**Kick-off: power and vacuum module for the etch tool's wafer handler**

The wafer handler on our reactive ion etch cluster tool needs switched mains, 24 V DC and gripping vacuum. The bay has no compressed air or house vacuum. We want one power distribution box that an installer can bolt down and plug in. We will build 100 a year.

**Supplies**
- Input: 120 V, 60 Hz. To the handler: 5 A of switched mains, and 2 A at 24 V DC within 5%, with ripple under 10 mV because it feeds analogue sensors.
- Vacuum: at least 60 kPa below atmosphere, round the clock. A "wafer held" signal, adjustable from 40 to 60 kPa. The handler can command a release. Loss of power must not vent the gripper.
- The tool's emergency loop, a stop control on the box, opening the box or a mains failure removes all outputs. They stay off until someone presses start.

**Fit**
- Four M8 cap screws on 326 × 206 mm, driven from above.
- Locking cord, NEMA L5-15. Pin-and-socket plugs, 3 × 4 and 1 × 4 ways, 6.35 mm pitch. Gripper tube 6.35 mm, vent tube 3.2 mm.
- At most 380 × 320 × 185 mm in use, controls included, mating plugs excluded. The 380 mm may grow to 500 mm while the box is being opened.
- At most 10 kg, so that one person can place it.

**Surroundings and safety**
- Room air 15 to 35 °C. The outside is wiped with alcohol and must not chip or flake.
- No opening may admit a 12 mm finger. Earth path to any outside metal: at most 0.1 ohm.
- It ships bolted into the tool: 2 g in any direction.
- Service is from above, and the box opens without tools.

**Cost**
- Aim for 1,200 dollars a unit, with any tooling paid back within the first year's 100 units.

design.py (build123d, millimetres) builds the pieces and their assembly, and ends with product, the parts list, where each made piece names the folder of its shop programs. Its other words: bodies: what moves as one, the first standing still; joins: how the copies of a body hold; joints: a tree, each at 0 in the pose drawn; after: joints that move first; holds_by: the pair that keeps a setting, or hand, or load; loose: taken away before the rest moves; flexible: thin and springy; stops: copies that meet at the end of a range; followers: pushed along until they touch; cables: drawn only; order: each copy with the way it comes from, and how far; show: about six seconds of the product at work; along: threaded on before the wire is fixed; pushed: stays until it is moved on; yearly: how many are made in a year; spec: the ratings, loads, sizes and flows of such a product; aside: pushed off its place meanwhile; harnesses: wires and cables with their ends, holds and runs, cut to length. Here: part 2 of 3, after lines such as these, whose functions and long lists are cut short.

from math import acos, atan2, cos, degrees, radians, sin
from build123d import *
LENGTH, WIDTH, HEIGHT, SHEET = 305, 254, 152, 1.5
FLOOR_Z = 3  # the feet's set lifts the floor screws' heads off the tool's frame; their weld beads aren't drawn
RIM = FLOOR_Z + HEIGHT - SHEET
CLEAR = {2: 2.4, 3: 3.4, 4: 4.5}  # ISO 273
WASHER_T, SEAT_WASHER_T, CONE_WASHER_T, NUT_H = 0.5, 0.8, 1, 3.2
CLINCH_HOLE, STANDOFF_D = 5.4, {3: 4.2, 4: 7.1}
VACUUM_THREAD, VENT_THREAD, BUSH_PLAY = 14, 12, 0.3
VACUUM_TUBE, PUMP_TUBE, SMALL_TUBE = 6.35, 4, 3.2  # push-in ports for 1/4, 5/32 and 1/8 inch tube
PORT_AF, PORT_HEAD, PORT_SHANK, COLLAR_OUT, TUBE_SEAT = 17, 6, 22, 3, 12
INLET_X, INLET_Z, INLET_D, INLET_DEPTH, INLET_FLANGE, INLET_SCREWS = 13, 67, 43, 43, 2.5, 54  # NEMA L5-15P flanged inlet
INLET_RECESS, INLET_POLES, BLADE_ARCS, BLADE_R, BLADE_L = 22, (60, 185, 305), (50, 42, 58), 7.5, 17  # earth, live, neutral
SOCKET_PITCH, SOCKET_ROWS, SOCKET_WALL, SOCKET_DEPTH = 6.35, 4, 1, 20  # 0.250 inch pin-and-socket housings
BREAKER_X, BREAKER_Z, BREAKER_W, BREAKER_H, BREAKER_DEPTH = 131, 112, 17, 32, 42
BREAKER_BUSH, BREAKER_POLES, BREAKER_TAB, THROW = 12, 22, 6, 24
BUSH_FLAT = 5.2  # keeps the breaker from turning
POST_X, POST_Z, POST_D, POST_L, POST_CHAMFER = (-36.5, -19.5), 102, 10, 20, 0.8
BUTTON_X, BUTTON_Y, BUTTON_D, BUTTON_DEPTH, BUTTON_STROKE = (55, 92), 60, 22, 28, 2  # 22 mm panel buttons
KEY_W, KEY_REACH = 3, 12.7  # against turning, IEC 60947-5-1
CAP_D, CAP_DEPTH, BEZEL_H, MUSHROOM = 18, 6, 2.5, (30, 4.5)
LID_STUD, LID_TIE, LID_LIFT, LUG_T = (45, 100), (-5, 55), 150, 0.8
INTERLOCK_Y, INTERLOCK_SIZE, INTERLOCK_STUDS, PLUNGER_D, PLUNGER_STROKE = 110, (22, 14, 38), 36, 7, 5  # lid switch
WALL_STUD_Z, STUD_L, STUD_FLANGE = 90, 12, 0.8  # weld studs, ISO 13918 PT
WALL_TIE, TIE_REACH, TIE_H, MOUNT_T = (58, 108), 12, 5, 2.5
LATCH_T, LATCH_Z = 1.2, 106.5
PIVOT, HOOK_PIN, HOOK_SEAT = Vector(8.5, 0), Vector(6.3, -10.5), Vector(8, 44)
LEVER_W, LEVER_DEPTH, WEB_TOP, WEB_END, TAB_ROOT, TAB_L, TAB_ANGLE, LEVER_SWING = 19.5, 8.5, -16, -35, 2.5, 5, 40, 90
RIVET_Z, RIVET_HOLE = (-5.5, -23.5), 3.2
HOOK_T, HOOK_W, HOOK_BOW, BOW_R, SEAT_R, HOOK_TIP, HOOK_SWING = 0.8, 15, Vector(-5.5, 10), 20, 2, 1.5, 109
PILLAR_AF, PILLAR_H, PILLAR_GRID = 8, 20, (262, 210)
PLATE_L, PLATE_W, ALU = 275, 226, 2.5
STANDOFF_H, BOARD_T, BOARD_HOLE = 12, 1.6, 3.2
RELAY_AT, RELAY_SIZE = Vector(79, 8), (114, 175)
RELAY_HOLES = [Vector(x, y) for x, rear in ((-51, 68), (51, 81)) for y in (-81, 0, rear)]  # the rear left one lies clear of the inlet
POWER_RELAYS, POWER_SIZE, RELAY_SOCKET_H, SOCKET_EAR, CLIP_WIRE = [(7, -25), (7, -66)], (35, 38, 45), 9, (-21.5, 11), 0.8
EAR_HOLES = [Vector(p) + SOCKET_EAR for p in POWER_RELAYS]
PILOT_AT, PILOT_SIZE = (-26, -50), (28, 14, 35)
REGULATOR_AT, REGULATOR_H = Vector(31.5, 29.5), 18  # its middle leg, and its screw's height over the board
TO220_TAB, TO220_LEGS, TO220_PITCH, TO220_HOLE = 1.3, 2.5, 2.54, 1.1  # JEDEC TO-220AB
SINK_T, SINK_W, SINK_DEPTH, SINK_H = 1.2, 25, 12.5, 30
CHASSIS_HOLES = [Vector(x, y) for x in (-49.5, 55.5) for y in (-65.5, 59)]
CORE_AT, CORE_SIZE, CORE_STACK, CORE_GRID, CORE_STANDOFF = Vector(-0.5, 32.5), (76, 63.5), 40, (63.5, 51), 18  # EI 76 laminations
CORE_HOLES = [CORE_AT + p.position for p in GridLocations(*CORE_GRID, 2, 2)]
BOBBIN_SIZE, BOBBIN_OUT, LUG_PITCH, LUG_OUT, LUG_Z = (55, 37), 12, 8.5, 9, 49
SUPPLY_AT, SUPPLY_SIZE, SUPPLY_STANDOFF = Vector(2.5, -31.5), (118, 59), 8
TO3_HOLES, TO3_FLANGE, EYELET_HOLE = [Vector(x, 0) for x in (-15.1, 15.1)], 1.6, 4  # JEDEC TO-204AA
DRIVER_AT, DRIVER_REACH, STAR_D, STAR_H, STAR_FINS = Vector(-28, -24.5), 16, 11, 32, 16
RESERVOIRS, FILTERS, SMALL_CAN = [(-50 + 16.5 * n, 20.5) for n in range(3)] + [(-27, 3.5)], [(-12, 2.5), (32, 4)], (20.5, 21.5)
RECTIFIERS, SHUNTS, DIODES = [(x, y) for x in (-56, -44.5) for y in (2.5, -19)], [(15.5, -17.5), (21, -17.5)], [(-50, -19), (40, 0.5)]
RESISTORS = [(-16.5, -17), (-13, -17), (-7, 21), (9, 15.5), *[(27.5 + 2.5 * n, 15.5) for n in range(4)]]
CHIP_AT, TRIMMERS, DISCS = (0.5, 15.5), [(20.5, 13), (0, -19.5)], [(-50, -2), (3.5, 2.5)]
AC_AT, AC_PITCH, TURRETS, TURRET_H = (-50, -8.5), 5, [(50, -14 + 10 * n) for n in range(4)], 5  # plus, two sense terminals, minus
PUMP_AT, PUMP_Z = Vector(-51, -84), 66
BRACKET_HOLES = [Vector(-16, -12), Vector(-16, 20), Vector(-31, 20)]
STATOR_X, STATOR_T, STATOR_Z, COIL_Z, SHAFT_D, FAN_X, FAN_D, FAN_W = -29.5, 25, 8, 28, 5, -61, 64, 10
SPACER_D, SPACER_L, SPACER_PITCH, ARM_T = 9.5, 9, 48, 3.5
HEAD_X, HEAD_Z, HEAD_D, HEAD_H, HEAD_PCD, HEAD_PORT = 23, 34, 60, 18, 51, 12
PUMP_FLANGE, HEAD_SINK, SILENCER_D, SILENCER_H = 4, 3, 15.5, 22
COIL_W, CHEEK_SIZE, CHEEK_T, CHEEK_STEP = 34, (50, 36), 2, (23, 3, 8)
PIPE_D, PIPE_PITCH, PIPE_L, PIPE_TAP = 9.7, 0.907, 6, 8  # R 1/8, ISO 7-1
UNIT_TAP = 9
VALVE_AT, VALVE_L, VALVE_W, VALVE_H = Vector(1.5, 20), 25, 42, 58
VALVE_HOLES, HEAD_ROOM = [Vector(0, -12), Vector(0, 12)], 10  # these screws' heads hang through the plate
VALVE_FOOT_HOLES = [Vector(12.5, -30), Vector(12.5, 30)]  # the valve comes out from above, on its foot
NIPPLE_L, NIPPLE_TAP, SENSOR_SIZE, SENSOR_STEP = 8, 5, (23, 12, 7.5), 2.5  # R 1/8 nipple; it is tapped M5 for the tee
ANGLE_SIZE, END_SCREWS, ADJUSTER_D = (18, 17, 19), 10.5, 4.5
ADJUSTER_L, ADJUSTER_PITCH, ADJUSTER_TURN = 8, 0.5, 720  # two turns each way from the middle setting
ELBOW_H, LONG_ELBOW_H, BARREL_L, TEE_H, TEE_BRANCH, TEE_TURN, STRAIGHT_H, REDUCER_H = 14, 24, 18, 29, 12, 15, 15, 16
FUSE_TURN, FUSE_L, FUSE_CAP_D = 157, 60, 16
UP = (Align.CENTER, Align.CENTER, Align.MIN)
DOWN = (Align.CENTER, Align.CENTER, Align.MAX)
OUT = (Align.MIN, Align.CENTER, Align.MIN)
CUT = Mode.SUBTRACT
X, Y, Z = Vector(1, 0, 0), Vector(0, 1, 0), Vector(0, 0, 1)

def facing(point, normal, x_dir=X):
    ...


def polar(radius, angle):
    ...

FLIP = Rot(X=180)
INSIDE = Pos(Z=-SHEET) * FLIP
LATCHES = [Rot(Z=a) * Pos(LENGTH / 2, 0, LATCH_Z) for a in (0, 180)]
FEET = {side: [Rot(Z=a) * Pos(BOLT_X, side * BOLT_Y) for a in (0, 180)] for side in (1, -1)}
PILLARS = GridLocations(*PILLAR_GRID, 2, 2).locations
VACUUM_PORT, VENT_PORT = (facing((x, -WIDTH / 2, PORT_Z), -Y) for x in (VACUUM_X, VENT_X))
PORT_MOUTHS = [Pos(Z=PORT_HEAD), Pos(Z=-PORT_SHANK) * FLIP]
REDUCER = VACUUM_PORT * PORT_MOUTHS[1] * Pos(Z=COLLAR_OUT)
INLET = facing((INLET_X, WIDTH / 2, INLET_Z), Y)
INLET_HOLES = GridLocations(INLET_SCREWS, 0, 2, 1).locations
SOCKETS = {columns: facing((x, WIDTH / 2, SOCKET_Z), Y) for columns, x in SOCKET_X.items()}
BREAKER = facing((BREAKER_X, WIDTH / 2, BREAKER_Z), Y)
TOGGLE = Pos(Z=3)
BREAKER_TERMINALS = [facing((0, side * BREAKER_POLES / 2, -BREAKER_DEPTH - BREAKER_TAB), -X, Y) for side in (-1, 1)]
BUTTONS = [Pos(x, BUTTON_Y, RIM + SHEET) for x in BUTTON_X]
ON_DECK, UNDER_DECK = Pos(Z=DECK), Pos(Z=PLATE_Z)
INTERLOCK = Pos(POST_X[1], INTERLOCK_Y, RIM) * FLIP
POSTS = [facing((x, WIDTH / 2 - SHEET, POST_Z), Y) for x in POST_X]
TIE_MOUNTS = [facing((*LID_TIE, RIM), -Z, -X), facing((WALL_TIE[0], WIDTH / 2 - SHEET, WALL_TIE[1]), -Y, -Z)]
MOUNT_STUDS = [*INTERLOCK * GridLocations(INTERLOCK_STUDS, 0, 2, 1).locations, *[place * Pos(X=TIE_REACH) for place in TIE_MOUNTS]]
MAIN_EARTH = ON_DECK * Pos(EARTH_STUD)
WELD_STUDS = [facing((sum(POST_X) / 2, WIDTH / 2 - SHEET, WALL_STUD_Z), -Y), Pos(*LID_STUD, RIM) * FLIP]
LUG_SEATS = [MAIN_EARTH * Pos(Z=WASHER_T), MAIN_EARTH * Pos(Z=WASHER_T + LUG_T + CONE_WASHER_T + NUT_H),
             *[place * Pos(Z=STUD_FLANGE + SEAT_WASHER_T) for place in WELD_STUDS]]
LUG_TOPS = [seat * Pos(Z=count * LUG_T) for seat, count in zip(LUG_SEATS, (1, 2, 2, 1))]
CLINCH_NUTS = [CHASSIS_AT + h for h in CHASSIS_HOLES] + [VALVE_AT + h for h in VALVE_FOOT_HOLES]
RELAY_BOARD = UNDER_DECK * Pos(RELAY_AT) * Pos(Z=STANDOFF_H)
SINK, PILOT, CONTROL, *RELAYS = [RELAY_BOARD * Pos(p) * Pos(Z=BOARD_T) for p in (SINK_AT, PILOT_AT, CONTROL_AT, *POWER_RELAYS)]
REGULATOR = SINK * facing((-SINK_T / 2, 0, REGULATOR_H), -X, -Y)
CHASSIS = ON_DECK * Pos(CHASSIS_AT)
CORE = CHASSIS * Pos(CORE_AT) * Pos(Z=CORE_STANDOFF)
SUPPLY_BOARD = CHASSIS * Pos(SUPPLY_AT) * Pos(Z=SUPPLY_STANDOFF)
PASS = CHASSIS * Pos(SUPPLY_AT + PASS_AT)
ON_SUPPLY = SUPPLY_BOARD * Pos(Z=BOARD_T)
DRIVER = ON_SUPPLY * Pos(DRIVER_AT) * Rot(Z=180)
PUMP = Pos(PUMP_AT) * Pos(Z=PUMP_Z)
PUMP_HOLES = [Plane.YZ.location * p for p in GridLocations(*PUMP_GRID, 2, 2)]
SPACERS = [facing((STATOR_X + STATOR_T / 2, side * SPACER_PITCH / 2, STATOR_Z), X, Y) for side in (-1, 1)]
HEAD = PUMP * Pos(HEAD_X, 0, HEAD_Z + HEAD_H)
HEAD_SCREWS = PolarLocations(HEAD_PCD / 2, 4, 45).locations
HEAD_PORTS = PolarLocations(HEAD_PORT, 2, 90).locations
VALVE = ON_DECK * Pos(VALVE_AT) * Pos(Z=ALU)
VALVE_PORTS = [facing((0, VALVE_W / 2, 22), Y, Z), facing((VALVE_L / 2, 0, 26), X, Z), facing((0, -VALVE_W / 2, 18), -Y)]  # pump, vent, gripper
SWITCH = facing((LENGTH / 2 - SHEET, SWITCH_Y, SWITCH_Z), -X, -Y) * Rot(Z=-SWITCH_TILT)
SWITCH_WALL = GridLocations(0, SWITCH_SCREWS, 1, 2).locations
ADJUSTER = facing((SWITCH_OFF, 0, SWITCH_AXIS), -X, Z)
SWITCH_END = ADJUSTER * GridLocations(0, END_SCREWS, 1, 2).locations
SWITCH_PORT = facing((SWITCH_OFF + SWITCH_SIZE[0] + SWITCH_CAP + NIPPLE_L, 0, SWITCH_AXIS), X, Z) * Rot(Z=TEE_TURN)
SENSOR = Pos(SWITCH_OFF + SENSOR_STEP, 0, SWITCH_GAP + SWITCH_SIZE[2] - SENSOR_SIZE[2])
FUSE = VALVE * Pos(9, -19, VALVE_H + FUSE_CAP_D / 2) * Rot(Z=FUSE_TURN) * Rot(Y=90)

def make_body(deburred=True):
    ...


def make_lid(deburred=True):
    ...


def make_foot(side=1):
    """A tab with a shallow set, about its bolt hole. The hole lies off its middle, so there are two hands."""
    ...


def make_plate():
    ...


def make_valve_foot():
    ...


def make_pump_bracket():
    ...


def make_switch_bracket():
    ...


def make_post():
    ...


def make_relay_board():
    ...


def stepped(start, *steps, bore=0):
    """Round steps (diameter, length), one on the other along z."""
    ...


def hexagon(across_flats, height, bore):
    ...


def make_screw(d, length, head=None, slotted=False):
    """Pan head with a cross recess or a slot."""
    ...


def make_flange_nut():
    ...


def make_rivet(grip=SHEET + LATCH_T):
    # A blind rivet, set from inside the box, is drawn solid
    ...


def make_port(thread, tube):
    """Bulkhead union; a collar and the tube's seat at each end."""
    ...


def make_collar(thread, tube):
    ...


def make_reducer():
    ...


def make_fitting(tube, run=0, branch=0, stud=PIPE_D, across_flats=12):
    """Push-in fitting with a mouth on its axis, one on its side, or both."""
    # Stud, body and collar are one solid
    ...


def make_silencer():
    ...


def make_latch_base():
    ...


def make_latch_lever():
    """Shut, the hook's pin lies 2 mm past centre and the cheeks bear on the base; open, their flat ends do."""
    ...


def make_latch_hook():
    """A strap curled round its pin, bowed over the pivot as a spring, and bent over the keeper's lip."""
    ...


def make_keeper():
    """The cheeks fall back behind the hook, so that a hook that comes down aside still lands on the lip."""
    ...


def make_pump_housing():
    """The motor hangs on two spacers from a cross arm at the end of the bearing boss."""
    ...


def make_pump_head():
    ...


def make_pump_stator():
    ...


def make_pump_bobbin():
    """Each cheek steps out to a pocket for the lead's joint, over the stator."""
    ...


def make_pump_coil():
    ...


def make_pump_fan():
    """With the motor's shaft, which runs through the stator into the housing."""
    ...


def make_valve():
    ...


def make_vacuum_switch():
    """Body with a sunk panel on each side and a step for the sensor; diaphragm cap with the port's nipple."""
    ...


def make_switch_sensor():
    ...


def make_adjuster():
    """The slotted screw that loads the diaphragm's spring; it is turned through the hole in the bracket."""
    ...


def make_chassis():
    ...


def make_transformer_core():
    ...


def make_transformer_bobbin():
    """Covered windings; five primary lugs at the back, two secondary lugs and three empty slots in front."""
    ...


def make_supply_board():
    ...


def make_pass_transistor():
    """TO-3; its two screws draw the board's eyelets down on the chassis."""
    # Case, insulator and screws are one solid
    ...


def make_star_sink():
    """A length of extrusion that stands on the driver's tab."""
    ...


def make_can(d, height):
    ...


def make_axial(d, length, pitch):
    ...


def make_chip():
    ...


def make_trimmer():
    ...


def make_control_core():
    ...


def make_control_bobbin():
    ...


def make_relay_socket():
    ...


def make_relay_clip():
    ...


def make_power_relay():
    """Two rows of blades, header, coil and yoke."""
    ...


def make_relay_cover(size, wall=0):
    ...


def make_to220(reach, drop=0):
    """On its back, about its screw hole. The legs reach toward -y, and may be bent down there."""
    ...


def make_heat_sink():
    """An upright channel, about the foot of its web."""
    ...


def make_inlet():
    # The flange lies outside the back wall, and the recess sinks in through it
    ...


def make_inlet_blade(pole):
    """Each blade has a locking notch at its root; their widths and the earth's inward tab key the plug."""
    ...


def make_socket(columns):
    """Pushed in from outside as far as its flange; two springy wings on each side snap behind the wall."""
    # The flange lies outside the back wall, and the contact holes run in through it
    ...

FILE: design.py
def make_breaker():
    with BuildPart() as p:
        with Locations((0, 0, -SHEET)):
            Box(BREAKER_W, BREAKER_H, BREAKER_DEPTH - SHEET, align=DOWN)
        fillet(p.edges().filter_by(Axis.Z), 1.5)
        with Locations((0, 0, -BREAKER_DEPTH)), GridLocations(0, BREAKER_H, 1, 2):
            Box(0.5, 1, BREAKER_DEPTH / 2, align=UP, mode=CUT)
        with Locations(facing((0, -BREAKER_H / 2, -14), -Y)):
            Cone(4, 3, 1, align=UP)
        add(stepped(-SHEET, (BREAKER_BUSH, 6.5), bore=8))
        with Locations((BUSH_FLAT, 0, -SHEET)):
            Box(2, BREAKER_BUSH, BREAKER_BUSH, align=OUT, mode=CUT)
        with Locations(TOGGLE):
            Cylinder(1, 9, rotation=(0, 90, 0))
        with Locations(BREAKER_TERMINALS):
            Box(9, 2 * BREAKER_TAB, 3, align=DOWN)
            Cylinder(4 / 2, 3, align=DOWN, mode=CUT)
    return p.part


def make_toggle():
    with BuildPart() as p:
        Cone(1.8, 2.6, 16, align=UP)
        fillet(p.edges().sort_by(Axis.Z)[-1], 2)
        Sphere(3.9)
        Cylinder(1.05, 9, rotation=(0, 90, 0), mode=CUT)
    return p.part


def make_button_switch():
    with BuildPart() as p:
        add(stepped(-BUTTON_DEPTH, (BUTTON_D - 2, BUTTON_DEPTH - 12), (BUTTON_D, 12), (BUTTON_D + 6, BEZEL_H)))
        chamfer(p.edges().sort_by(Axis.Z)[-1], 1)
        with Locations(FLIP):
            Box(KEY_REACH, KEY_W, 1.2, align=OUT)
        Hole(CAP_D / 2 + 0.1, CAP_DEPTH + BUTTON_STROKE)
    return p.part


def make_stop_button():
    with BuildPart() as p:
        add(stepped(-CAP_DEPTH, (CAP_D, CAP_DEPTH + BEZEL_H + BUTTON_STROKE + 1), MUSHROOM))
        fillet(p.edges().sort_by(Axis.Z)[-1], 3)
    return p.part


def make_interlock():
    with BuildPart() as p:
        with BuildSketch():
            SlotCenterToCenter(INTERLOCK_STUDS, INTERLOCK_SIZE[1])
        extrude(amount=MOUNT_T)
        Box(*INTERLOCK_SIZE, align=UP)
        with Locations((0, 0, INTERLOCK_SIZE[2])):
            Hole(PLUNGER_D / 2 + 0.1, 20)
        with Locations(FLIP), GridLocations(INTERLOCK_STUDS, 0, 2, 1):
            CounterBoreHole(5 / 2, 6.5 / 2, 1)
    return p.part


def make_tie_mount():
    with BuildPart() as p:
        Box(8, 11, TIE_H, align=UP)
        Box(8, 5, TIE_H - 1, align=UP, mode=CUT)
        with BuildSketch():
            SlotCenterPoint((TIE_REACH / 2, 0), (0, 0), 12)
        extrude(amount=MOUNT_T)
        with Locations(Pos(X=TIE_REACH) * FLIP):
            CounterBoreHole(CLEAR[4] / 2, 6 / 2, 1)
    return p.part


def make_fuse_holder():
    """It hangs in the wire between its two leads, and leans on the valve."""
    # Its cap twists off to change the fuse; cap and body are one solid
    with BuildPart() as p:
        add(stepped(0, (FUSE_CAP_D - 1, 9), (FUSE_CAP_D, 11), (13, 16), (12, FUSE_L - 36)))
        with PolarLocations(FUSE_CAP_D / 2 - 0.5, 12):
            Box(1, 1.2, 8, align=UP, mode=CUT)
    return p.part


if __name__ == "__main__":
    post, pillar, rivet, keeper = make_post(), hexagon(PILLAR_AF, PILLAR_H, 4), make_rivet(), make_keeper()
    base, lever, hook = make_latch_base(), make_latch_lever(), make_latch_hook()
    m3, m4, truss = make_screw(3, 8), make_screw(4, 10), make_screw(4, 8, (9.4, 2.5))
    head_screw, core_screw = make_screw(4, 20), make_screw(4, 50, (8, 2.4), slotted=True)
    m2, socket_screw, terminal_screw = make_screw(2, 6), make_screw(3, 16), make_screw(4, 5)
    nut3, lock_nut3, lock_nut4, flange_nut = hexagon(5.5, 2.4, 3), hexagon(5.5, 4, 3), hexagon(7, 5, 4), make_flange_nut()
    clinch_nut, weld_stud = stepped(-0.9, (CLINCH_HOLE, 0.9), (7.9, 2), bore=4), stepped(0, (5.5, STUD_FLANGE), (4, STUD_L - STUD_FLANGE))
    washer3, seat_washer, cone_washer = stepped(0, (7, WASHER_T), bore=3.2), *[stepped(0, (9, t), bore=4.3) for t in (SEAT_WASHER_T, CONE_WASHER_T)]
    standoff, turret = stepped(0, (STANDOFF_D[3], STANDOFF_H), bore=3), stepped(0, (4.5, 1), (2.5, TURRET_H - 2), (4, 1))
    eyelet = stepped(ALU, (7, SUPPLY_STANDOFF - ALU), (EYELET_HOLE, BOARD_T), (6, 0.5), bore=3)
    reservoir, rectifier, resistor = make_can(16, 26), make_axial(5, 9.5, 15), make_axial(2.2, 6, 10)
    vacuum_collar, vent_collar = make_collar(VACUUM_THREAD, VACUUM_TUBE), make_collar(VENT_THREAD, SMALL_TUBE)
    elbow, blades = make_fitting(PUMP_TUBE, branch=ELBOW_H), [INLET * Pos(Z=-INLET_RECESS) * Rot(Z=a - arc / 2) for a, arc in zip(INLET_POLES, BLADE_ARCS)]
    button_switch = make_button_switch()
    assembly = Compound(children=[
        Location() * make_body(),  # Body-1
        Pos(Z=RIM + SHEET) * make_lid(),  # Lid-1
        *[place * make_foot() for place in FEET[1]],  # Foot
        *[place * make_foot(-1) for place in FEET[-1]],  # Mirrored foot
        *[place * post for place in POSTS],  # Wall post
        *[place * Pos(Z=SHEET) * m4 for place in POSTS],  # Post screw, thread lock
        *[latch * base for latch in LATCHES],  # Latch base
        *[latch * lever for latch in LATCHES],  # Latch lever
        *[latch * hook for latch in LATCHES],  # Latch hook
        *[latch * keeper for latch in LATCHES],  # Keeper
        *[latch * facing((LATCH_T, 0, z), X, Y) * rivet for latch in LATCHES for z in RIVET_Z],  # Rivet
        *[Pos(Z=FLOOR_Z + SHEET) * place * pillar for place in PILLARS],  # Pillar
        *[Pos(Z=FLOOR_Z) * place * FLIP * truss for place in PILLARS],  # Floor screw, thread lock
        UNDER_DECK * make_plate(),  # Mounting plate-1
        *[ON_DECK * place * m4 for place in PILLARS],  # Plate screw, thread lock
        MAIN_EARTH * Pos(Z=-ALU) * stepped(0, (4, 18)),  # Earth stud-1
        *[place * weld_stud for place in WELD_STUDS],  # Weld stud
        MAIN_EARTH * stepped(0, (8, WASHER_T), bore=4.3),  # Tooth washer-1
        *[place * Pos(Z=STUD_FLANGE) * seat_washer for place in WELD_STUDS],  # Seat washer
        *[place * cone_washer for place in LUG_TOPS],  # Earth washer
        LUG_TOPS[0] * Pos(Z=CONE_WASHER_T) * hexagon(7, NUT_H, 4),  # Main earth nut-1
        *[place * Pos(Z=CONE_WASHER_T) * lock_nut4 for place in LUG_TOPS[1:]],  # Earth nut
        *[UNDER_DECK * Pos(h) * FLIP * clinch_nut for h in CLINCH_NUTS],  # Clinch nut
        *[UNDER_DECK * Pos(RELAY_AT + h) * standoff for h in RELAY_HOLES],  # Plate standoff
        RELAY_BOARD * make_relay_board(),  # Relay board-1
        *[RELAY_BOARD * Pos(h + Z * BOARD_T) * m3 for h in RELAY_HOLES],  # Relay board screw
        *[place * make_relay_socket() for place in RELAYS],  # Relay socket
        *[place * Pos(Z=RELAY_SOCKET_H) * make_power_relay() for place in RELAYS],  # Power relay
        *[place * Pos(Z=RELAY_SOCKET_H) * make_relay_cover(POWER_SIZE, 1) for place in RELAYS],  # Relay cover
        *[place * make_relay_clip() for place in RELAYS],  # Relay clip
        *[place * Pos(*SOCKET_EAR, RELAY_SOCKET_H) * socket_screw for place in RELAYS],  # Socket screw
        *[RELAY_BOARD * Pos(h) * FLIP * lock_nut3 for h in EAR_HOLES],  # Socket nut
        PILOT * Rot(Z=90) * make_relay_cover(PILOT_SIZE),  # Pilot relay-1
        CONTROL * make_control_bobbin(),  # Control transformer-1
        CONTROL * make_control_core(),  # Control core-1
        SINK * make_heat_sink(),  # Heat sink-1
        REGULATOR * make_to220(REGULATOR_H + BOARD_T + 1),  # Regulator-1
        REGULATOR * Pos(Z=-SINK_T) * FLIP * make_screw(3, 10),  # Tab screw-1
        REGULATOR * Pos(Z=TO220_TAB) * lock_nut3,  # Tab nut-1
        CHASSIS * make_chassis(),  # Supply chassis-1
        *[CHASSIS * Pos(h + Z * ALU) * m4 for h in CHASSIS_HOLES],  # Chassis screw
        CORE * make_transformer_core(),  # Transformer core-1
        CORE * make_transformer_bobbin(),  # Transformer-1
        *[CHASSIS * Pos(h + Z * (CORE_STANDOFF + CORE_STACK)) * core_screw for h in CORE_HOLES],  # Core screw
        PASS * make_pass_transistor(),  # Pass transistor-1
        *[PASS * Pos(h) * eyelet for h in TO3_HOLES],  # Board eyelet
        SUPPLY_BOARD * make_supply_board(),  # Supply board-1
        DRIVER * make_to220(DRIVER_REACH, TO220_LEGS),  # Driver transistor-1
        DRIVER * Pos(Z=TO220_TAB) * make_star_sink(),  # Star heat sink-1
        *[ON_SUPPLY * Pos(p) * reservoir for p in RESERVOIRS],  # Reservoir capacitor
        *[ON_SUPPLY * Pos(p) * make_can(10, 16) for p in FILTERS],  # Smoothing capacitor
        ON_SUPPLY * Pos(SMALL_CAN) * make_can(5, 11),  # Small capacitor-1
        *[ON_SUPPLY * Pos(p) * make_axial(5, 2.5, 3) for p in DISCS],  # Disc capacitor
        *[ON_SUPPLY * Pos(p) * rectifier for p in RECTIFIERS],  # Rectifier
        *[ON_SUPPLY * Pos(p) * resistor for p in DIODES],  # Diode
        *[ON_SUPPLY * Pos(p) * resistor for p in RESISTORS],  # Resistor
        *[ON_SUPPLY * Pos(p) * make_axial(5, 14, 18) for p in SHUNTS],  # Shunt
        ON_SUPPLY * Pos(CHIP_AT) * make_chip(),  # Supply chip-1
        *[ON_SUPPLY * Pos(p) * make_trimmer() for p in TRIMMERS],  # Trimmer
        *[ON_SUPPLY * Pos(p) * turret for p in TURRETS],  # Output terminal
        PUMP * make_pump_bracket(),  # Pump bracket-1
        *[UNDER_DECK * Pos(PUMP_AT + h) * FLIP * m3 for h in BRACKET_HOLES],  # Bracket screw, thread lock
        PUMP * make_pump_housing(),  # Pump housing-1
        HEAD * make_pump_head(),  # Pump head-1
        *[HEAD * place * Pos(Z=-HEAD_SINK) * head_screw for place in HEAD_SCREWS],  # Head screw
        *[PUMP * place * stepped(0, (SPACER_D, SPACER_L)) for place in SPACERS],  # Motor spacer
        PUMP * make_pump_stator(),  # Pump stator-1
        PUMP * make_pump_bobbin(),  # Pump bobbin-1
        PUMP * make_pump_coil(),  # Pump coil-1
        PUMP * facing(X * FAN_X, X, Y) * make_pump_fan(),  # Pump fan-1
        *[PUMP * place * Pos(Z=PUMP_FLANGE) * m3 for place in PUMP_HOLES],  # Pump screw, thread lock
        HEAD * HEAD_PORTS[0] * elbow,  # Elbow-1
        HEAD * HEAD_PORTS[1] * make_silencer(),  # Silencer-1
        VALVE * make_valve(),  # Solenoid valve-1
        ON_DECK * Pos(VALVE_AT) * make_valve_foot(),  # Valve foot-1
        *[ON_DECK * Pos(VALVE_AT + h) * FLIP * m4 for h in VALVE_HOLES],  # Valve screw
        *[VALVE * Pos(h) * m4 for h in VALVE_FOOT_HOLES],  # Valve foot screw
        VALVE * VALVE_PORTS[0] * elbow,  # Elbow-2
        VALVE * VALVE_PORTS[1] * make_fitting(SMALL_TUBE, branch=LONG_ELBOW_H),  # Long elbow-1
        VALVE * VALVE_PORTS[2] * make_fitting(SMALL_TUBE, run=STRAIGHT_H),  # Straight fitting-1
        SWITCH * make_switch_bracket(),  # Switch bracket-1
        SWITCH * make_vacuum_switch(),  # Vacuum switch-1
        SWITCH * SENSOR * make_switch_sensor(),  # Switch sensor-1
        SWITCH * ADJUSTER * Pos(Z=SHEET + 1) * make_adjuster(),  # Set-point adjuster-1
        SWITCH * SWITCH_PORT * make_fitting(SMALL_TUBE, TEE_H, TEE_BRANCH, NIPPLE_TAP, 10),  # Tee-1
        *[SWITCH * place * Pos(Z=SHEET) * m2 for place in SWITCH_END],  # Switch screw
        *[SWITCH * place * INSIDE * washer3 for place in SWITCH_WALL],  # Wall washer
        *[SWITCH * place * INSIDE * Pos(Z=WASHER_T) * m3 for place in SWITCH_WALL],  # Wall screw
        *[SWITCH * place * Pos(Z=SHEET) * nut3 for place in SWITCH_WALL],  # Wall nut
        VACUUM_PORT * make_port(VACUUM_THREAD, VACUUM_TUBE),  # Vacuum port-1
        *[VACUUM_PORT * mouth * vacuum_collar for mouth in PORT_MOUTHS],  # Vacuum collar
        VACUUM_PORT * INSIDE * hexagon(PORT_AF, PORT_HEAD, VACUUM_THREAD),  # Vacuum port nut-1
        REDUCER * make_reducer(),  # Reducer-1
        VENT_PORT * make_port(VENT_THREAD, SMALL_TUBE),  # Vent port-1
        *[VENT_PORT * mouth * vent_collar for mouth in PORT_MOUTHS],  # Vent collar
        VENT_PORT * INSIDE * hexagon(PORT_AF, PORT_HEAD, VENT_THREAD),  # Vent port nut-1
        INLET * make_inlet(),  # Mains inlet-1
        blades[0] * make_inlet_blade(0),  # Inlet earth blade-1
        blades[1] * make_inlet_blade(1),  # Inlet blade-1
        blades[2] * make_inlet_blade(2),  # Inlet neutral blade-1
        *[INLET * place * Pos(Z=INLET_FLANGE) * m4 for place in INLET_HOLES],  # Inlet screw
        *[INLET * place * INSIDE * Rot(Z=30) * flange_nut for place in INLET_HOLES],  # Inlet nut
        SOCKETS[3] * make_socket(3),  # AC socket-1
        SOCKETS[1] * make_socket(1),  # DC socket-1
        BREAKER * make_breaker(),  # Breaker-1
        BREAKER * TOGGLE * Rot(X=-THROW / 2) * make_toggle(),  # Breaker toggle-1
        BREAKER * hexagon(14, 2, BREAKER_BUSH),  # Breaker nut-1
        *[BREAKER * place * Pos(Z=LUG_T) * terminal_screw for place in BREAKER_TERMINALS],  # Terminal screw
        BUTTONS[0] * button_switch,  # Start switch-1
        BUTTONS[0] * stepped(-CAP_DEPTH, (CAP_D, CAP_DEPTH + BEZEL_H + 0.5)),  # Start button-1
        BUTTONS[1] * button_switch,  # Stop switch-1
        BUTTONS[1] * make_stop_button(),  # Stop button-1
        *[place * INSIDE * hexagon(25, 3, BUTTON_D) for place in BUTTONS],  # Button nut
        INTERLOCK * make_interlock(),  # Lid switch-1
        INTERLOCK * Pos(Z=RIM - POST_Z - POST_D / 2) * stepped(-26, (PLUNGER_D, 26)),  # Lid switch plunger-1
        *[place * make_tie_mount() for place in TIE_MOUNTS],  # Tie mount
        *[place * weld_stud for place in MOUNT_STUDS],  # Mount stud
        *[place * Pos(Z=MOUNT_T) * lock_nut4 for place in MOUNT_STUDS],  # Mount nut
        FUSE * make_fuse_holder(),  # Fuse holder-1
    ])


def each(name, count):
    return [f"{name}-{n + 1}" for n in range(count)]


def made(folder, material="stainless steel 304", finish="brushed stainless steel", **more):
    return {"folder": folder, "material": material, "finish": finish, **more}


def unit(name, material, finish, grams, *threads):
    # A piece of a bought unit is given its main material only
    return {"bought": name, "material": material, "finish": finish, "grams": grams, "threads": list(threads)}


def standard(size, *names):
    return {name: {"bought": size, "finish": "stainless steel"} for name in names}


def thread(male, d, pitch, start, end, place=Location()):
    return {"male": male, "d": d, "pitch": pitch, "from": at(place, z=start), "to": at(place, z=end)}


def at(place, x=0, y=0, z=0):
    return (place * Pos(x, y, z)).position


def way(place, direction=Z):
    return at(place, *direction) - at(place)


def put(*copies, side=Z, travel=160):
    return {"put": list(copies), "from": side, "travel": travel}


def group(name, first, *steps):
    return {"group": name, "steps": [{"put": first}, *steps]}


def end(copy, by, place, x=0, y=0, z=0, out=Z, **more):
    return {"on": copy, "by": by, "at": at(place, x, y, z), "out": way(place, out), **more}


def header(ref, copy="Relay board-1", **more):
    return {"board": copy, "ref": ref, **more}


def socket_end(copy, columns, *numbers):
    grid = SOCKETS[columns] * GridLocations(SOCKET_PITCH, SOCKET_PITCH, columns, SOCKET_ROWS).locations
    pins = {str(n): at(grid[n - 1], z=-SOCKET_DEPTH) for n in numbers}
    return {"on": copy, "by": "lead", "at": sum(pins.values(), Vector()) / len(pins), "out": -Y, "pins": pins}


def inlet_end(pole):
    return end("Mains inlet-1", "screw", INLET * Rot(Z=INLET_POLES[pole]), 12, z=-INLET_DEPTH, out=-Z, after="Mains inlet-1")


def breaker_end(n, out):
    return end("Breaker-1", "ring M4", BREAKER * BREAKER_TERMINALS[n], out=out, row=-X)


def lug_end(side, lug, **more):
    return end("Transformer-1", "solder", CORE, lug * LUG_PITCH, side * (BOBBIN_SIZE[1] / 2 + LUG_OUT - 2), LUG_Z + 0.4, **more)


def earth_end(stud, seat, layer, out, after):
    return end(stud, "ring M4", LUG_SEATS[seat], z=layer * LUG_T, out=out, row=way(LUG_SEATS[seat]), after=after)


def lead(name, a, b, length, points, *wires, dressed=False, **holds):
    """Wires (net, pin at a, pin at b, size, amps) side by side between two ends."""
    return {"name": name, "after": "Fuse holder-1", "ends": {"a": a, "b": b}, "holds": holds, "runs": [{"via": ["a", length, *points, "b"], "dressed": dressed}],
            "wires": [[net, f"a.{i}", f"b.{j}", size, amps] for net, i, j, size, amps in wires]}


def hose(name, d, a, b, length, *points):
    return {**lead(name, a, b, length, points), "cables": [{"kind": "PU hose clear", "d": d, "from": "a", "to": "b"}]}


ALUMINIUM, EPOXY = "aluminium 5052-H32", "epoxy moulding compound"
PUMP_UNIT = "diaphragm vacuum pump 120 V 60 W, 10 l/min, for air to 60 C, class F shaded-pole motor with fan and thermal cut-out"
SUPPLY_UNIT = "open-frame linear power supply, case C, 120 V AC in, 24 V DC 2.4 A out, foldback limit, class F transformer with thermal cut-out, for air to 60 C"
SUPPLY_PIECES = {  # copies, material, finish, grams
    "Supply chassis": (1, ALUMINIUM, "aluminium", 240, *[thread(False, 4, 0.7, 0, CORE_STANDOFF, Pos(h)) for h in CORE_HOLES]),
    "Transformer core": (1, "electrical steel M400-50A", "#8c8450 paint", 1150), "Transformer": (1, "PA6-GF30 V0", "#5c5a58 plastic", 420),
    "Supply board": (1, "FR4", "#44463f plastic", 22), "Board eyelet": (2, "brass C260", "nickel", 1), "Output terminal": (4, "brass C360", "nickel", 0.4),
    "Pass transistor": (1, "mild steel S235", "nickel", 14), "Driver transistor": (1, EPOXY, "black plastic", 2),
    "Star heat sink": (1, "aluminium 6063-T6", "aluminium", 6), "Supply chip": (1, EPOXY, "black plastic", 1), "Trimmer": (2, "PBT-GF30 V0", "#b87868 plastic", 1),
    "Reservoir capacitor": (4, "aluminium 1050-H14", "black plastic", 8), "Smoothing capacitor": (2, "aluminium 1050-H14", "black plastic", 2),
    "Small capacitor": (1, "aluminium 1050-H14", "black plastic", 0.4), "Disc capacitor": (2, EPOXY, "#b06a38 plastic", 0.2),
    "Rectifier": (4, EPOXY, "black plastic", 1), "Diode": (2, EPOXY, "black plastic", 0.1),
    "Resistor": (8, EPOXY, "#6c9cb8 plastic", 0.1), "Shunt": (2, EPOXY, "#c8c8c0 plastic", 1)}
SWITCH_UNIT = "diaphragm vacuum switch, port R 1/8 and M5, set by a screw from -27 to -80 kPa, 3-wire, 12 V 10 mA, NPN output for 28 V 40 mA, for air to 60 C"
CONTROL_UNIT = "board transformer EI 41, 6 VA, 120 V to 24 V at 2 VA of load, 25 V unloaded"
RELAY_UNIT = "plug-in relay DPDT 10 A, coil 120 V AC, for air to 60 C, with board socket and hold-down clip"
LATCH_UNIT = "over-centre draw latch, stainless, with a spring hook that pulls 85 N at 1.5 mm of draw"
INTERLOCK_UNIT = "lid interlock switch, sprung plunger, 1 NO, 250 V 3 A, makes at 2 mm of 7 mm travel"
BREAKER_UNIT = "toggle circuit breaker 1 pole 10 A 250 V"
INLET_UNIT = "flanged locking mains inlet NEMA L5-15P 125 V 15 A"
BLADES = ("Inlet earth blade", "Inlet blade", "Inlet neutral blade")
START, STOP = (f"push button switch 22 mm, momentary, {contact}, 250 V 3 A" for contact in ("1 NO, with 24 V AC pilot lamp", "1 NC, mushroom head"))
LARGE_UNION, SMALL_UNION = (f"push-in bulkhead union for {tube} inch tube" for tube in ("1/4", "1/8"))
PIPE = thread(True, PIPE_D, PIPE_PITCH, 0, -PIPE_L)
STUD_THREAD = thread(True, 4, 0.7, STUD_FLANGE, STUD_L)
EARTH = ("PE", 1, 1, "AWG16 green-yellow", 0)
SIDES = ((1, "right", LATCHES[0]), (2, "left", LATCHES[1]))
LEVERS_UP, HOOKS_OFF = ({f"{side} {name}": angle for _, side, _ in SIDES} for name, angle in (("lever", LEVER_SWING), ("hook", HOOK_SWING)))

product = {
    "name": "RIE system power distribution module",
    "yearly": 100,
    "pieces": {
        "Body": made("body"), "Lid": made("lid"), "Foot": made("foot"), "Mirrored foot": made("mirrored_foot"),
        "Wall post": made("post", finish="stainless steel"), "Valve foot": made("valve_foot", ALUMINIUM, "aluminium"),
        "Pump bracket": made("pump_bracket"), "Switch bracket": made("switch_bracket"),
        "Mounting plate": made("plate", ALUMINIUM, "aluminium"), "Relay board": made("relay_board", "FR4", "green solder mask"),
        **standard("ISO7045 M3x8", "Relay board screw", "Wall screw", "Bracket screw, thread lock", "Pump screw, thread lock"),
        **standard("ISO7045 M3x10", "Tab screw"), **standard("ISO7045 M3x16", "Socket screw"), **standard("ISO7045 M4x5", "Terminal screw"),
        **standard("ISO7045 M4x10", "Plate screw, thread lock", "Chassis screw", "Valve screw", "Valve foot screw", "Inlet screw", "Post screw, thread lock"),
        **standard("ISO7045 M4x20", "Head screw"),  # they come fitted in the pump
        **standard("ISO10511 M3", "Tab nut", "Socket nut"), **standard("ISO10511 M4", "Earth nut", "Mount nut"),
        "Core screw": unit("slotted pan head screw DIN 85 M4x50, yellow zinc", "bolt steel 23MnB4", "brass", 5.4,
                           thread(True, 4, 0.7, 0, -50)),
        **standard("ISO4032 M3", "Wall nut"), **standard("ISO4032 M4", "Main earth nut"),
        **standard("ISO7089 M3", "Wall washer"), **standard("ISO7045 M2x6", "Switch screw"), **standard("RIVET 3x2.7", "Rivet"),
        **standard("CLINCH M4", "Clinch nut"), **standard("STUD M4x18", "Earth stud"), **standard("ISO7089 M4", "Seat washer"),
        **standard("STANDOFF M3x12", "Plate standoff"),
        "Weld stud": unit("weld stud ISO 13918 PT M4x12, for the earth", "stainless steel 304", "stainless steel", 1.2, STUD_THREAD),
        "Mount stud": unit("weld stud ISO 13918 PT M4x12", "stainless steel 304", "stainless steel", 1.2, STUD_THREAD),
        "Tooth washer": unit("serrated lock washer DIN 6798 A 4.3", "stainless spring steel 301", "stainless steel", 0.1),  # drawn flat
        "Earth washer": unit("conical spring washer DIN 6796 4", "stainless spring steel 301", "stainless steel", 0.4),
        "Inlet nut": unit("serrated flange nut DIN 6923 M4", "stainless steel 304", "stainless steel", 1.2, thread(False, 4, 0.7, 0, 4.5)),  # needs no spanner
        "Pillar": unit("hexagon spacer M4x20, 8 across flats, tapped through", "stainless steel 303", "stainless steel", 7, thread(False, 4, 0.7, 0, PILLAR_H)),
        "Latch base": unit(LATCH_UNIT, "stainless steel 304", "stainless steel", 17), "Latch lever": unit(LATCH_UNIT, "stainless steel 304", "stainless steel", 12),
        "Latch hook": {**unit(LATCH_UNIT, "stainless spring steel 301", "stainless steel", 7), "flexible": True},
        "Keeper": unit("weld-on keeper for the draw latch", "stainless steel 304", "stainless steel", 6),
        "Floor screw, thread lock": unit("truss head screw JIS B1111 M4x8", "stainless steel 304", "stainless steel", 1.6, thread(True, 4, 0.7, 0, -8)),
        "Pump housing": unit(PUMP_UNIT, "aluminium A380", "aluminium", 240, *[thread(False, 4, 0.7, 0, -9, Pos(HEAD_X, 0, HEAD_Z) * p) for p in HEAD_SCREWS]),
        "Pump head": unit(PUMP_UNIT, "PA6-GF30", "#e6e6cc plastic", 50, *[thread(False, PIPE_D, PIPE_PITCH, 0, -PIPE_TAP, p) for p in HEAD_PORTS]),
        "Pump stator": unit(PUMP_UNIT, "electrical steel M400-50A", "blackened steel", 470),
        "Motor spacer": unit(PUMP_UNIT, "aluminium 6061-T6", "aluminium", 2),
        "Pump bobbin": unit(PUMP_UNIT, "PA6-GF30 V0", "#e6e6cc plastic", 12),
        "Pump coil": unit(PUMP_UNIT, "copper winding", "#3a3a30 plastic", 150),
        "Pump fan": unit(PUMP_UNIT, "PA6", "#dcdcd8 plastic", 15),
        "Silencer": unit("silencer R 1/8", "HDPE", "black plastic", 4, PIPE),
        "Elbow": unit("push-in elbow R 1/8 for 5/32 inch tube", "PBT-GF30", "black plastic", 10, PIPE),
        "Long elbow": unit("push-in long elbow R 1/8 for 1/8 inch tube", "PBT-GF30", "black plastic", 12, PIPE),
        "Straight fitting": unit("push-in fitting R 1/8 for 1/8 inch tube", "brass C360", "brass", 9, PIPE),
        "Tee": unit("push-in run tee M5 with sealing washer, for 1/8 inch tube", "PBT-GF30", "black plastic", 6, thread(True, NIPPLE_TAP, 0.8, 0, -PIPE_L)),
        "Reducer": unit("plug-in reducer 1/4 to 1/8 inch tube", "PBT-GF30", "black plastic", 3),
        "Solenoid valve": unit("3/2 solenoid valve for vacuum, normally open, Rc 1/8, 24 V 4 W, for air to 60 C, flying leads", "aluminium 6061-T6", "#77756c paint", 160,
                               *[thread(False, PIPE_D, PIPE_PITCH, 0, -PIPE_TAP, p) for p in VALVE_PORTS],
                               *[thread(False, 4, 0.7, 0, UNIT_TAP, Pos(h)) for h in VALVE_HOLES]),
        "Vacuum switch": unit(SWITCH_UNIT, "zinc", "black paint", 60, thread(False, NIPPLE_TAP, 0.8, 0, -PIPE_TAP, SWITCH_PORT),
                              thread(False, ADJUSTER_D, ADJUSTER_PITCH, 0, -UNIT_TAP, ADJUSTER), *[thread(False, 2, 0.4, 0, -UNIT_TAP, p) for p in SWITCH_END]),
        "Switch sensor": unit(SWITCH_UNIT, "PBT-GF30", "#34343c plastic", 4),
        "Set-point adjuster": unit(SWITCH_UNIT, "brass C360", "nickel", 1, thread(True, ADJUSTER_D, ADJUSTER_PITCH, 0, -ADJUSTER_L)),
        "Vacuum port": unit(LARGE_UNION, "brass C360", "nickel", 24, thread(True, VACUUM_THREAD, 1, 0, -PORT_SHANK)),
        "Vacuum collar": unit(LARGE_UNION, "acetal (POM)", "#e0484c plastic", 1),

        "Vacuum port nut": unit("bulkhead nut M14x1", "brass C360", "nickel", 5, thread(False, VACUUM_THREAD, 1, 0, PORT_HEAD)),
        "Vent port": unit(SMALL_UNION, "brass C360", "brass", 24, thread(True, VENT_THREAD, 1, 0, -PORT_SHANK)),
        "Vent collar": unit(SMALL_UNION, "acetal (POM)", "#e0484c plastic", 1),
        "Vent port nut": unit("bulkhead nut M12x1", "brass C360", "brass", 7, thread(False, VENT_THREAD, 1, 0, PORT_HEAD)),
        **{name: unit(SUPPLY_UNIT, *row[1:]) for name, row in SUPPLY_PIECES.items()},
        "Control transformer": unit(CONTROL_UNIT, "copper winding", "#d9c38c plastic", 60),
        "Control core": unit(CONTROL_UNIT, "electrical steel M400-50A", "steel", 80),
        "Relay socket": unit(RELAY_UNIT, "PA6 V0", "#d8d8d0 plastic", 14),
        "Power relay": unit(RELAY_UNIT, "copper winding", "#e8e6d4 plastic", 70),
        "Relay cover": unit(RELAY_UNIT, "PC", "clear", 9), "Relay clip": unit(RELAY_UNIT, "stainless spring steel 301", "stainless steel", 0.6),
        "Pilot relay": unit("board relay DPDT 3 A, coil 24 V AC, for air to 60 C", "PC", "#d8c878 plastic", 20),
        "Regulator": unit("L7812 regulator TO-220", EPOXY, "black plastic", 2),
        "Heat sink": unit("upright channel heat sink for TO-220, 30 x 25 x 12.5, 17 K/W, with two tinned solder tags", ALUMINIUM, "black anodised aluminium", 4.5),
        "Mains inlet": unit(INLET_UNIT, "PA6 V0", "white plastic", 55), **{name: unit(INLET_UNIT, "brass C260", "brass", 1) for name in BLADES},
        "AC socket": unit("panel socket 3 x 4, 6.35 mm pitch, 600 V 13 A, with leads crimped to its contacts", "PA6 V0", "#eeeadc plastic", 10),
        "DC socket": unit("panel socket 1 x 4, 6.35 mm pitch, 600 V 13 A, with leads crimped to its contacts", "PA6 V0", "#eeeadc plastic", 5),
        "Breaker": unit(BREAKER_UNIT, "bakelite", "#55525a plastic", 60, thread(True, BREAKER_BUSH, 0.75, -SHEET, 5),
                        *[thread(False, 4, 0.7, 0, -3, p) for p in BREAKER_TERMINALS]),
        "Breaker toggle": unit(BREAKER_UNIT, "brass C360", "nickel", 4),
        "Breaker nut": unit("panel nut M12x0.75", "brass C360", "nickel", 1, thread(False, BREAKER_BUSH, 0.75, 0, 2)),
        "Start switch": unit(START, "PA6 V0", "black plastic", 18, thread(True, BUTTON_D, 1, 0, -12)), "Start button": unit(START, "PC", "green plastic", 2),
        "Stop switch": unit(STOP, "PA6 V0", "black plastic", 18, thread(True, BUTTON_D, 1, 0, -12)), "Stop button": unit(STOP, "PC", "red plastic", 2),
        "Button nut": unit("panel nut M22x1", "PA6", "black plastic", 1, thread(False, BUTTON_D, 1, 0, 3)),
        "Lid switch": unit(INTERLOCK_UNIT, "PA6 V0", "black plastic", 16), "Lid switch plunger": unit(INTERLOCK_UNIT, "acetal (POM)", "white plastic", 1.4),
        "Tie mount": unit("screw-down cable tie mount for M4", "PA6", "white plastic", 1),
        "Fuse holder": unit("in-line fuse holder with leads, fuse 6.3 x 32 T2A 250 V", "bakelite", "black plastic", 14),
    },
    "bodies": {
        "box": ["Body-1"],
        "lid": ["Lid-1", *each("Keeper", 2), "Start switch-1", "Stop switch-1", *each("Button nut", 2), "Lid switch-1", "Tie mount-1",
                *each("Mount stud", 3), *each("Mount nut", 3), "Weld stud-2", "Seat washer-2", "Earth washer-4", "Earth nut-3"],
        **{f"{side} {part}": [f"Latch {part}-{n}"] for n, side, _ in SIDES for part in ("lever", "hook")},
        "toggle": ["Breaker toggle-1"], "start": ["Start button-1"], "stop": ["Stop button-1"], "plunger": ["Lid switch plunger-1"], "fan": ["Pump fan-1"],
        "adjuster": ["Set-point adjuster-1"],
    },
    "joins": [
        *[[copy, "Body-1", "weld"] for copy in each("Foot", 2) + each("Mirrored foot", 2)],  # TIG fillets
        *[[copy, "Lid-1", "weld"] for copy in each("Keeper", 2)],  # spot welds
        # Self-clinching: the sheet flows into their undercuts
        *[[copy, "Mounting plate-1", "press"] for copy in each("Clinch nut", 6) + each("Plate standoff", 6) + ["Earth stud-1"]],
        *[[copy, "Body-1", "weld"] for copy in ("Weld stud-1", "Mount stud-4")],  # capacitor discharge
        *[[copy, "Lid-1", "weld"] for copy in ("Weld stud-2", *each("Mount stud", 3))],
        ["AC socket-1", "Body-1", "snap"], ["DC socket-1", "Body-1", "snap"],
        ["Reducer-1", "Vacuum collar-2", "press"],  # a collet grips the stem and an O-ring seals it
        *[[copy, "Relay board-1", "solder"] for copy in each("Relay socket", 2) + ["Pilot relay-1", "Control transformer-1", "Regulator-1", "Heat sink-1"]],
    ],
    "joints": [
        # Shut, its hook pulls a lever past centre against the base; unhooked, both fall outward.
        *[{"name": f"{side} lever", "type": "hinge", "on": "box", "moves": f"{side} lever", "at": at(latch, PIVOT.X, 0, PIVOT.Y),
           "axis": way(latch, -Y), "range": [0, LEVER_SWING], "holds_by": "hand"} for n, side, latch in SIDES],
        *[{"name": f"{side} hook", "type": "hinge", "on": f"{side} lever", "moves": f"{side} hook", "at": at(latch, HOOK_PIN.X, 0, HOOK_PIN.Y),
           "axis": way(latch, Y), "range": [0, HOOK_SWING], "holds_by": "hand"} for n, side, latch in SIDES],
        {"name": "lid", "type": "slide", "on": "box", "moves": "lid", "at": [0, 0, RIM], "axis": Z, "range": [0, LID_LIFT], "loose": True,
         "after": LEVERS_UP | HOOKS_OFF},  # nothing guides it: it comes right off, and stands behind the box on its wires
        {"name": "breaker", "type": "hinge", "on": "box", "moves": "toggle", "at": at(BREAKER * TOGGLE), "axis": X, "range": [0, THROW],
         "holds_by": ["Breaker-1", "Breaker toggle-1"]},
        *[{"name": name, "type": "slide", "on": "lid", "moves": name, "at": at(place), "axis": -Z, "range": [0, BUTTON_STROKE]}
          for name, place in zip(("start", "stop"), BUTTONS)],
        {"name": "pump", "type": "hinge", "on": "box", "moves": "fan", "at": at(PUMP, FAN_X), "axis": X},
        {"name": "lid switch", "type": "slide", "on": "lid", "moves": "plunger", "at": at(INTERLOCK), "axis": -Z, "range": [0, PLUNGER_STROKE]},
        {"name": "set point", "type": "screw", "on": "box", "moves": "adjuster", "at": at(SWITCH * ADJUSTER), "axis": way(SWITCH * ADJUSTER),
         "pitch": ADJUSTER_PITCH, "range": [-ADJUSTER_TURN, ADJUSTER_TURN], "holds_by": ["Vacuum switch-1", "Set-point adjuster-1"]},
    ],
    # The hooks are drawn stretched; off their keepers they are 1.5 mm shorter
    "followers": [*[{"joint": f"{side} hook", "between": [f"Latch hook-{n}", f"Keeper-{n}"], "pushed": True} for n, side, _ in SIDES],
                  {"joint": "lid switch", "between": ["Lid switch plunger-1", "Wall post-2"], "toward": 1}],
    "stops": [{"joint": "lid", "at": 0, "between": ["Lid-1", "Body-1"]},
              *[{"joint": f"{side} lever", "at": angle, "between": [f"Latch lever-{n}", f"Latch base-{n}"]} for n, side, _ in SIDES for angle in (0, LEVER_SWING)]],
    "order": [
        {"put": ["Body-1"]}, put(*each("Foot", 2), *each("Mirrored foot", 2), side=-Z), put("Weld stud-1", "Mount stud-4"),
        *[step for n, side, latch in SIDES for step in (
            put(*[f"Latch {part}-{n}" for part in ("base", "lever", "hook")], side=way(latch, X)),
            {"put": [f"Rivet-{2 * n - 1}", f"Rivet-{2 * n}"], "path": [way(latch, -X) * 20, Z * 160]})],
        put(*each("Pillar", 4)), put(*each("Floor screw, thread lock", 4), side=-Z),
        group("supply", [copy for name, row in SUPPLY_PIECES.items() for copy in each(name, row[0])], put(*each("Core screw", 4))),
        group("regulator", ["Heat sink-1"], put("Tab screw-1", side=X), put("Regulator-1", side=-X), put("Tab nut-1", side=-X)),  # with thermal grease
        group("relays", ["Relay board-1"], put("@regulator"),
              *[put(f"Relay socket-{n}", f"Power relay-{n}", f"Relay cover-{n}", f"Relay clip-{n}") for n in (1, 2)], put(*each("Socket screw", 2)),
              put(*each("Socket nut", 2), side=-Z), put("Pilot relay-1"), put("Control transformer-1", "Control core-1")),
        group("pump", [f"Pump {part}-1" for part in ("housing", "head", "stator", "bobbin", "coil", "fan")] + each("Motor spacer", 2), put(*each("Head screw", 4)),
              put("Elbow-1"), put("Silencer-1"), put("Pump bracket-1", side=-Z), put(*each("Pump screw, thread lock", 4), side=X)),
        group("valve", ["Solenoid valve-1"], put("Elbow-2", side=Y), put("Long elbow-1", side=X), put("Straight fitting-1", side=-Y),
              put("Valve foot-1", side=-Z), put(*each("Valve screw", 2), side=-Z)),
        group("deck", ["Mounting plate-1"], put(*each("Clinch nut", 6), *each("Plate standoff", 6), "Earth stud-1", side=-Z),
              put("@supply"), put(*each("Chassis screw", 4)), put("@relays"), put(*each("Relay board screw", 6)),
              put("@pump"), put(*each("Bracket screw, thread lock", 3), side=-Z), put("@valve"), put(*each("Valve foot screw", 2))),
        {"put": ["@deck"], "path": [Z * 10, Y * -4, Z * 160]}, put(*each("Plate screw, thread lock", 4)),
        *[put(copy) for copy in ("Tooth washer-1", "Earth washer-1", "Main earth nut-1", "Earth washer-2", "Earth nut-1")],
        put("Vacuum port-1", *each("Vacuum collar", 2), side=-Y), put("Vent port-1", *each("Vent collar", 2), side=-Y),
        {"put": ["Vacuum port nut-1", "Vent port nut-1"], "path": [Y * 26, Z * 160]}, {"put": ["Reducer-1"], "path": [Y * 18, Z * 160]},
        group("sensor", ["Vacuum switch-1", "Switch sensor-1", "Set-point adjuster-1"], put("Tee-1", side=way(SWITCH, X)),
              put("Switch bracket-1", side=way(SWITCH, -X)), put(*each("Switch screw", 2), side=way(SWITCH, -X))),
        put("@sensor"), put(*each("Wall washer", 2), side=X), put(*each("Wall screw", 2), side=X),
        {"put": each("Wall nut", 2), "path": [X * -8, Z * 160]},
        # The inlet's wires are screwed on outside the wall, before it goes in.
        group("inlet", ["Mains inlet-1", *[f"{name}-1" for name in BLADES]]), put("@inlet", side=Y), put(*each("Inlet screw", 2), side=Y),
        {"put": each("Inlet nut", 2), "path": [Y * -8, Z * 160]},
        put("AC socket-1", "DC socket-1", side=Y),
        {"put": ["Breaker-1", "Breaker toggle-1"], "path": [Y * -24, Z * 160]}, put("Breaker nut-1", side=Y), put("Fuse holder-1"),
        {"put": each("Terminal screw", 2), "path": [X * -14, Z * 160]},
        *[{"put": [copy], "path": [Y * -14, Z * 160]} for copy in ("Seat washer-1", "Earth washer-3", "Earth nut-2", "Tie mount-2", "Mount nut-4")],
        put(*each("Wall post", 2)), put(*each("Post screw, thread lock", 2), side=Y),
        group("lid", ["Lid-1"], put("Keeper-1", side=X), put("Keeper-2", side=-X), put("Weld stud-2", *each("Mount stud", 3), side=-Z),
              put("Start switch-1", "Start button-1"), put("Stop switch-1", "Stop button-1"),
              put(*each("Button nut", 2), "Lid switch-1", "Lid switch plunger-1", "Tie mount-1", "Seat washer-2", side=-Z),
              put("Earth washer-4", side=-Z), put("Earth nut-3", *each("Mount nut", 3), side=-Z)),
        {**put("@lid"), "aside": {f"Latch hook-{n}": way(latch, X) * 10 for n, _, latch in SIDES}},  # the hooks are swung out
    ],
    "harnesses": [
        lead("Line", inlet_end(1), breaker_end(1, X), 165, [[20, 66, 80], [70, 58, 88], [115, 66, 76]], ("LINE", 1, 1, "AWG16 black", 7)),
        {"name": "Mains", "after": "Fuse holder-1",
         "ends": {"board": header("J4"), "neutral": inlet_end(2), "breaker": breaker_end(0, Y), "primary": lug_end(1, 2),
                  "fuse": end("Fuse holder-1", "lead", FUSE, out=-Z)},
         "holds": {"rear": {"at": [102, 48, 100], "along": [1, -1, 0]}, "front": {"at": [126, 0, 90], "along": -Y}},
         "runs": [["neutral", 110, [50, 62, 104], "rear"], ["primary", 195, [-40, 75, 118], [50, 48, 104], "rear"],
                  ["breaker", 85, [128, 30, 105], "front"], {"via": ["rear", 59, "front"], "cover": "white ties"},
                  ["fuse", 145, [55, -8, 100], [105, 20, 96], "front"], {"via": ["front", 50, "board"], "cover": "white ties"}],
         "wires": [["L", "breaker.1", "board.5", "AWG16 black", 7], ["N", "neutral.1", "board.1", "AWG16 white", 7],
                   ["N", "primary.1", "board.2", "AWG18 silicone white", 1], ["L_SUPPLY", "fuse.1", "board.8", "AWG16 silicone red", 1]]},
        lead("Fused line", end("Fuse holder-1", "lead", FUSE, z=FUSE_L), lug_end(1, 0), 115, [[-58, 36, 106], [-62, 62, 122], [-72, 84, 120]],
             ("L_FUSED", 1, 1, "AWG16 silicone red", 1)),
        lead("Earth", inlet_end(0), earth_end("Earth stud-1", 0, 0, polar(1, 135), "Tooth washer-1"), 115, [[14, 66, 54], [-14, 76, 46], [-14, 94, 34]], EARTH),
        lead("Outlet earth", earth_end("Earth stud-1", 1, 0, Y, "Main earth nut-1"), socket_end("AC socket-1", 3, 12), 110,
             [[30, 100, 33], [60, 96, 45]], ("PE", 1, 12, "AWG16 green-yellow", 0)),
        lead("Body earth", earth_end("Earth stud-1", 1, 1, -X, "Main earth nut-1"), earth_end("Weld stud-1", 2, 0, X, "Seat washer-1"), 130,
             [[-10, 72, 45], [-10, 76, 88], [0, 104, 97]], EARTH),
        # The supply comes with its two secondary wires fitted.
        {**lead("Secondary", lug_end(-1, -1, row=X, pitch=2 * LUG_PITCH), end("Supply board-1", "lead", ON_SUPPLY, *AC_AT, row=X, pitch=AC_PITCH), 130,
                [[-98, 15, 112], [-121, -10, 80]], *[(f"SEC{n}", n, n, "AWG18 silicone black", 4.5) for n in (1, 2)]), "after": "Core screw-4"},
        {"name": "DC feed", "after": "Fuse holder-1",
         "ends": {"board": header("J2"), **{name: end(f"Output terminal-{n + 1}", "solder", ON_SUPPLY, *TURRETS[n], TURRET_H, after="Core screw-4")
                                            for name, n in (("plus", 0), ("minus", 3))}},
         "holds": {"pair": {"at": [-17, 36, 52], "along": Y}},
         "runs": [["plus", 70, [-19, -2, 60], "pair"], ["minus", 32, "pair"],
                  {"via": ["pair", 207, [-14, 60, 42], [-2, 90, 38], [45, 108, 36], [88, 102, 42], [92, 92, 72], "board"], "dressed": True}],
         "wires": [["+24V", "plus.1", "board.4", "AWG18 yellow", 2.4], ["GND", "minus.1", "board.1", "AWG18 black", 2.4]]},
        lead("DC outlet", header("J3"), socket_end("DC socket-1", 1, 1, 2, 3, 4), 85, [[122, 60, 84], [116, 88, 72]],
             ("+24V", 1, 1, "AWG18 red", 2.2), ("GND", 2, 2, "AWG18 black", 2.2), ("VALVE", 5, 3, "AWG20 red", 0.2), ("VAC_OK", 6, 4, "AWG20 black", 0.02)),
        lead("Pump leads", end("Pump bobbin-1", "lead", PUMP, STATOR_X + 2, COIL_W / 2, COIL_Z + 14, Y, row=X), header("J6", keyed="coding keys"), 155,
             [[-50, -30, 95], [5, -24, 80]], ("L_PUMP", 1, 1, "AWG18 black", 0.8), ("N", 2, 2, "AWG18 black", 0.8)),
        lead("Valve leads", end("Solenoid valve-1", "lead", VALVE, 0, -VALVE_W / 2, VALVE_H - 16, -Y, row=X), header("J5", keyed="coding keys"), 55,
             [[12, -14, 74]], ("VALVE", 1, 1, "AWG22 white", 0.2), ("+24V", 2, 2, "AWG22 white", 0.2)),
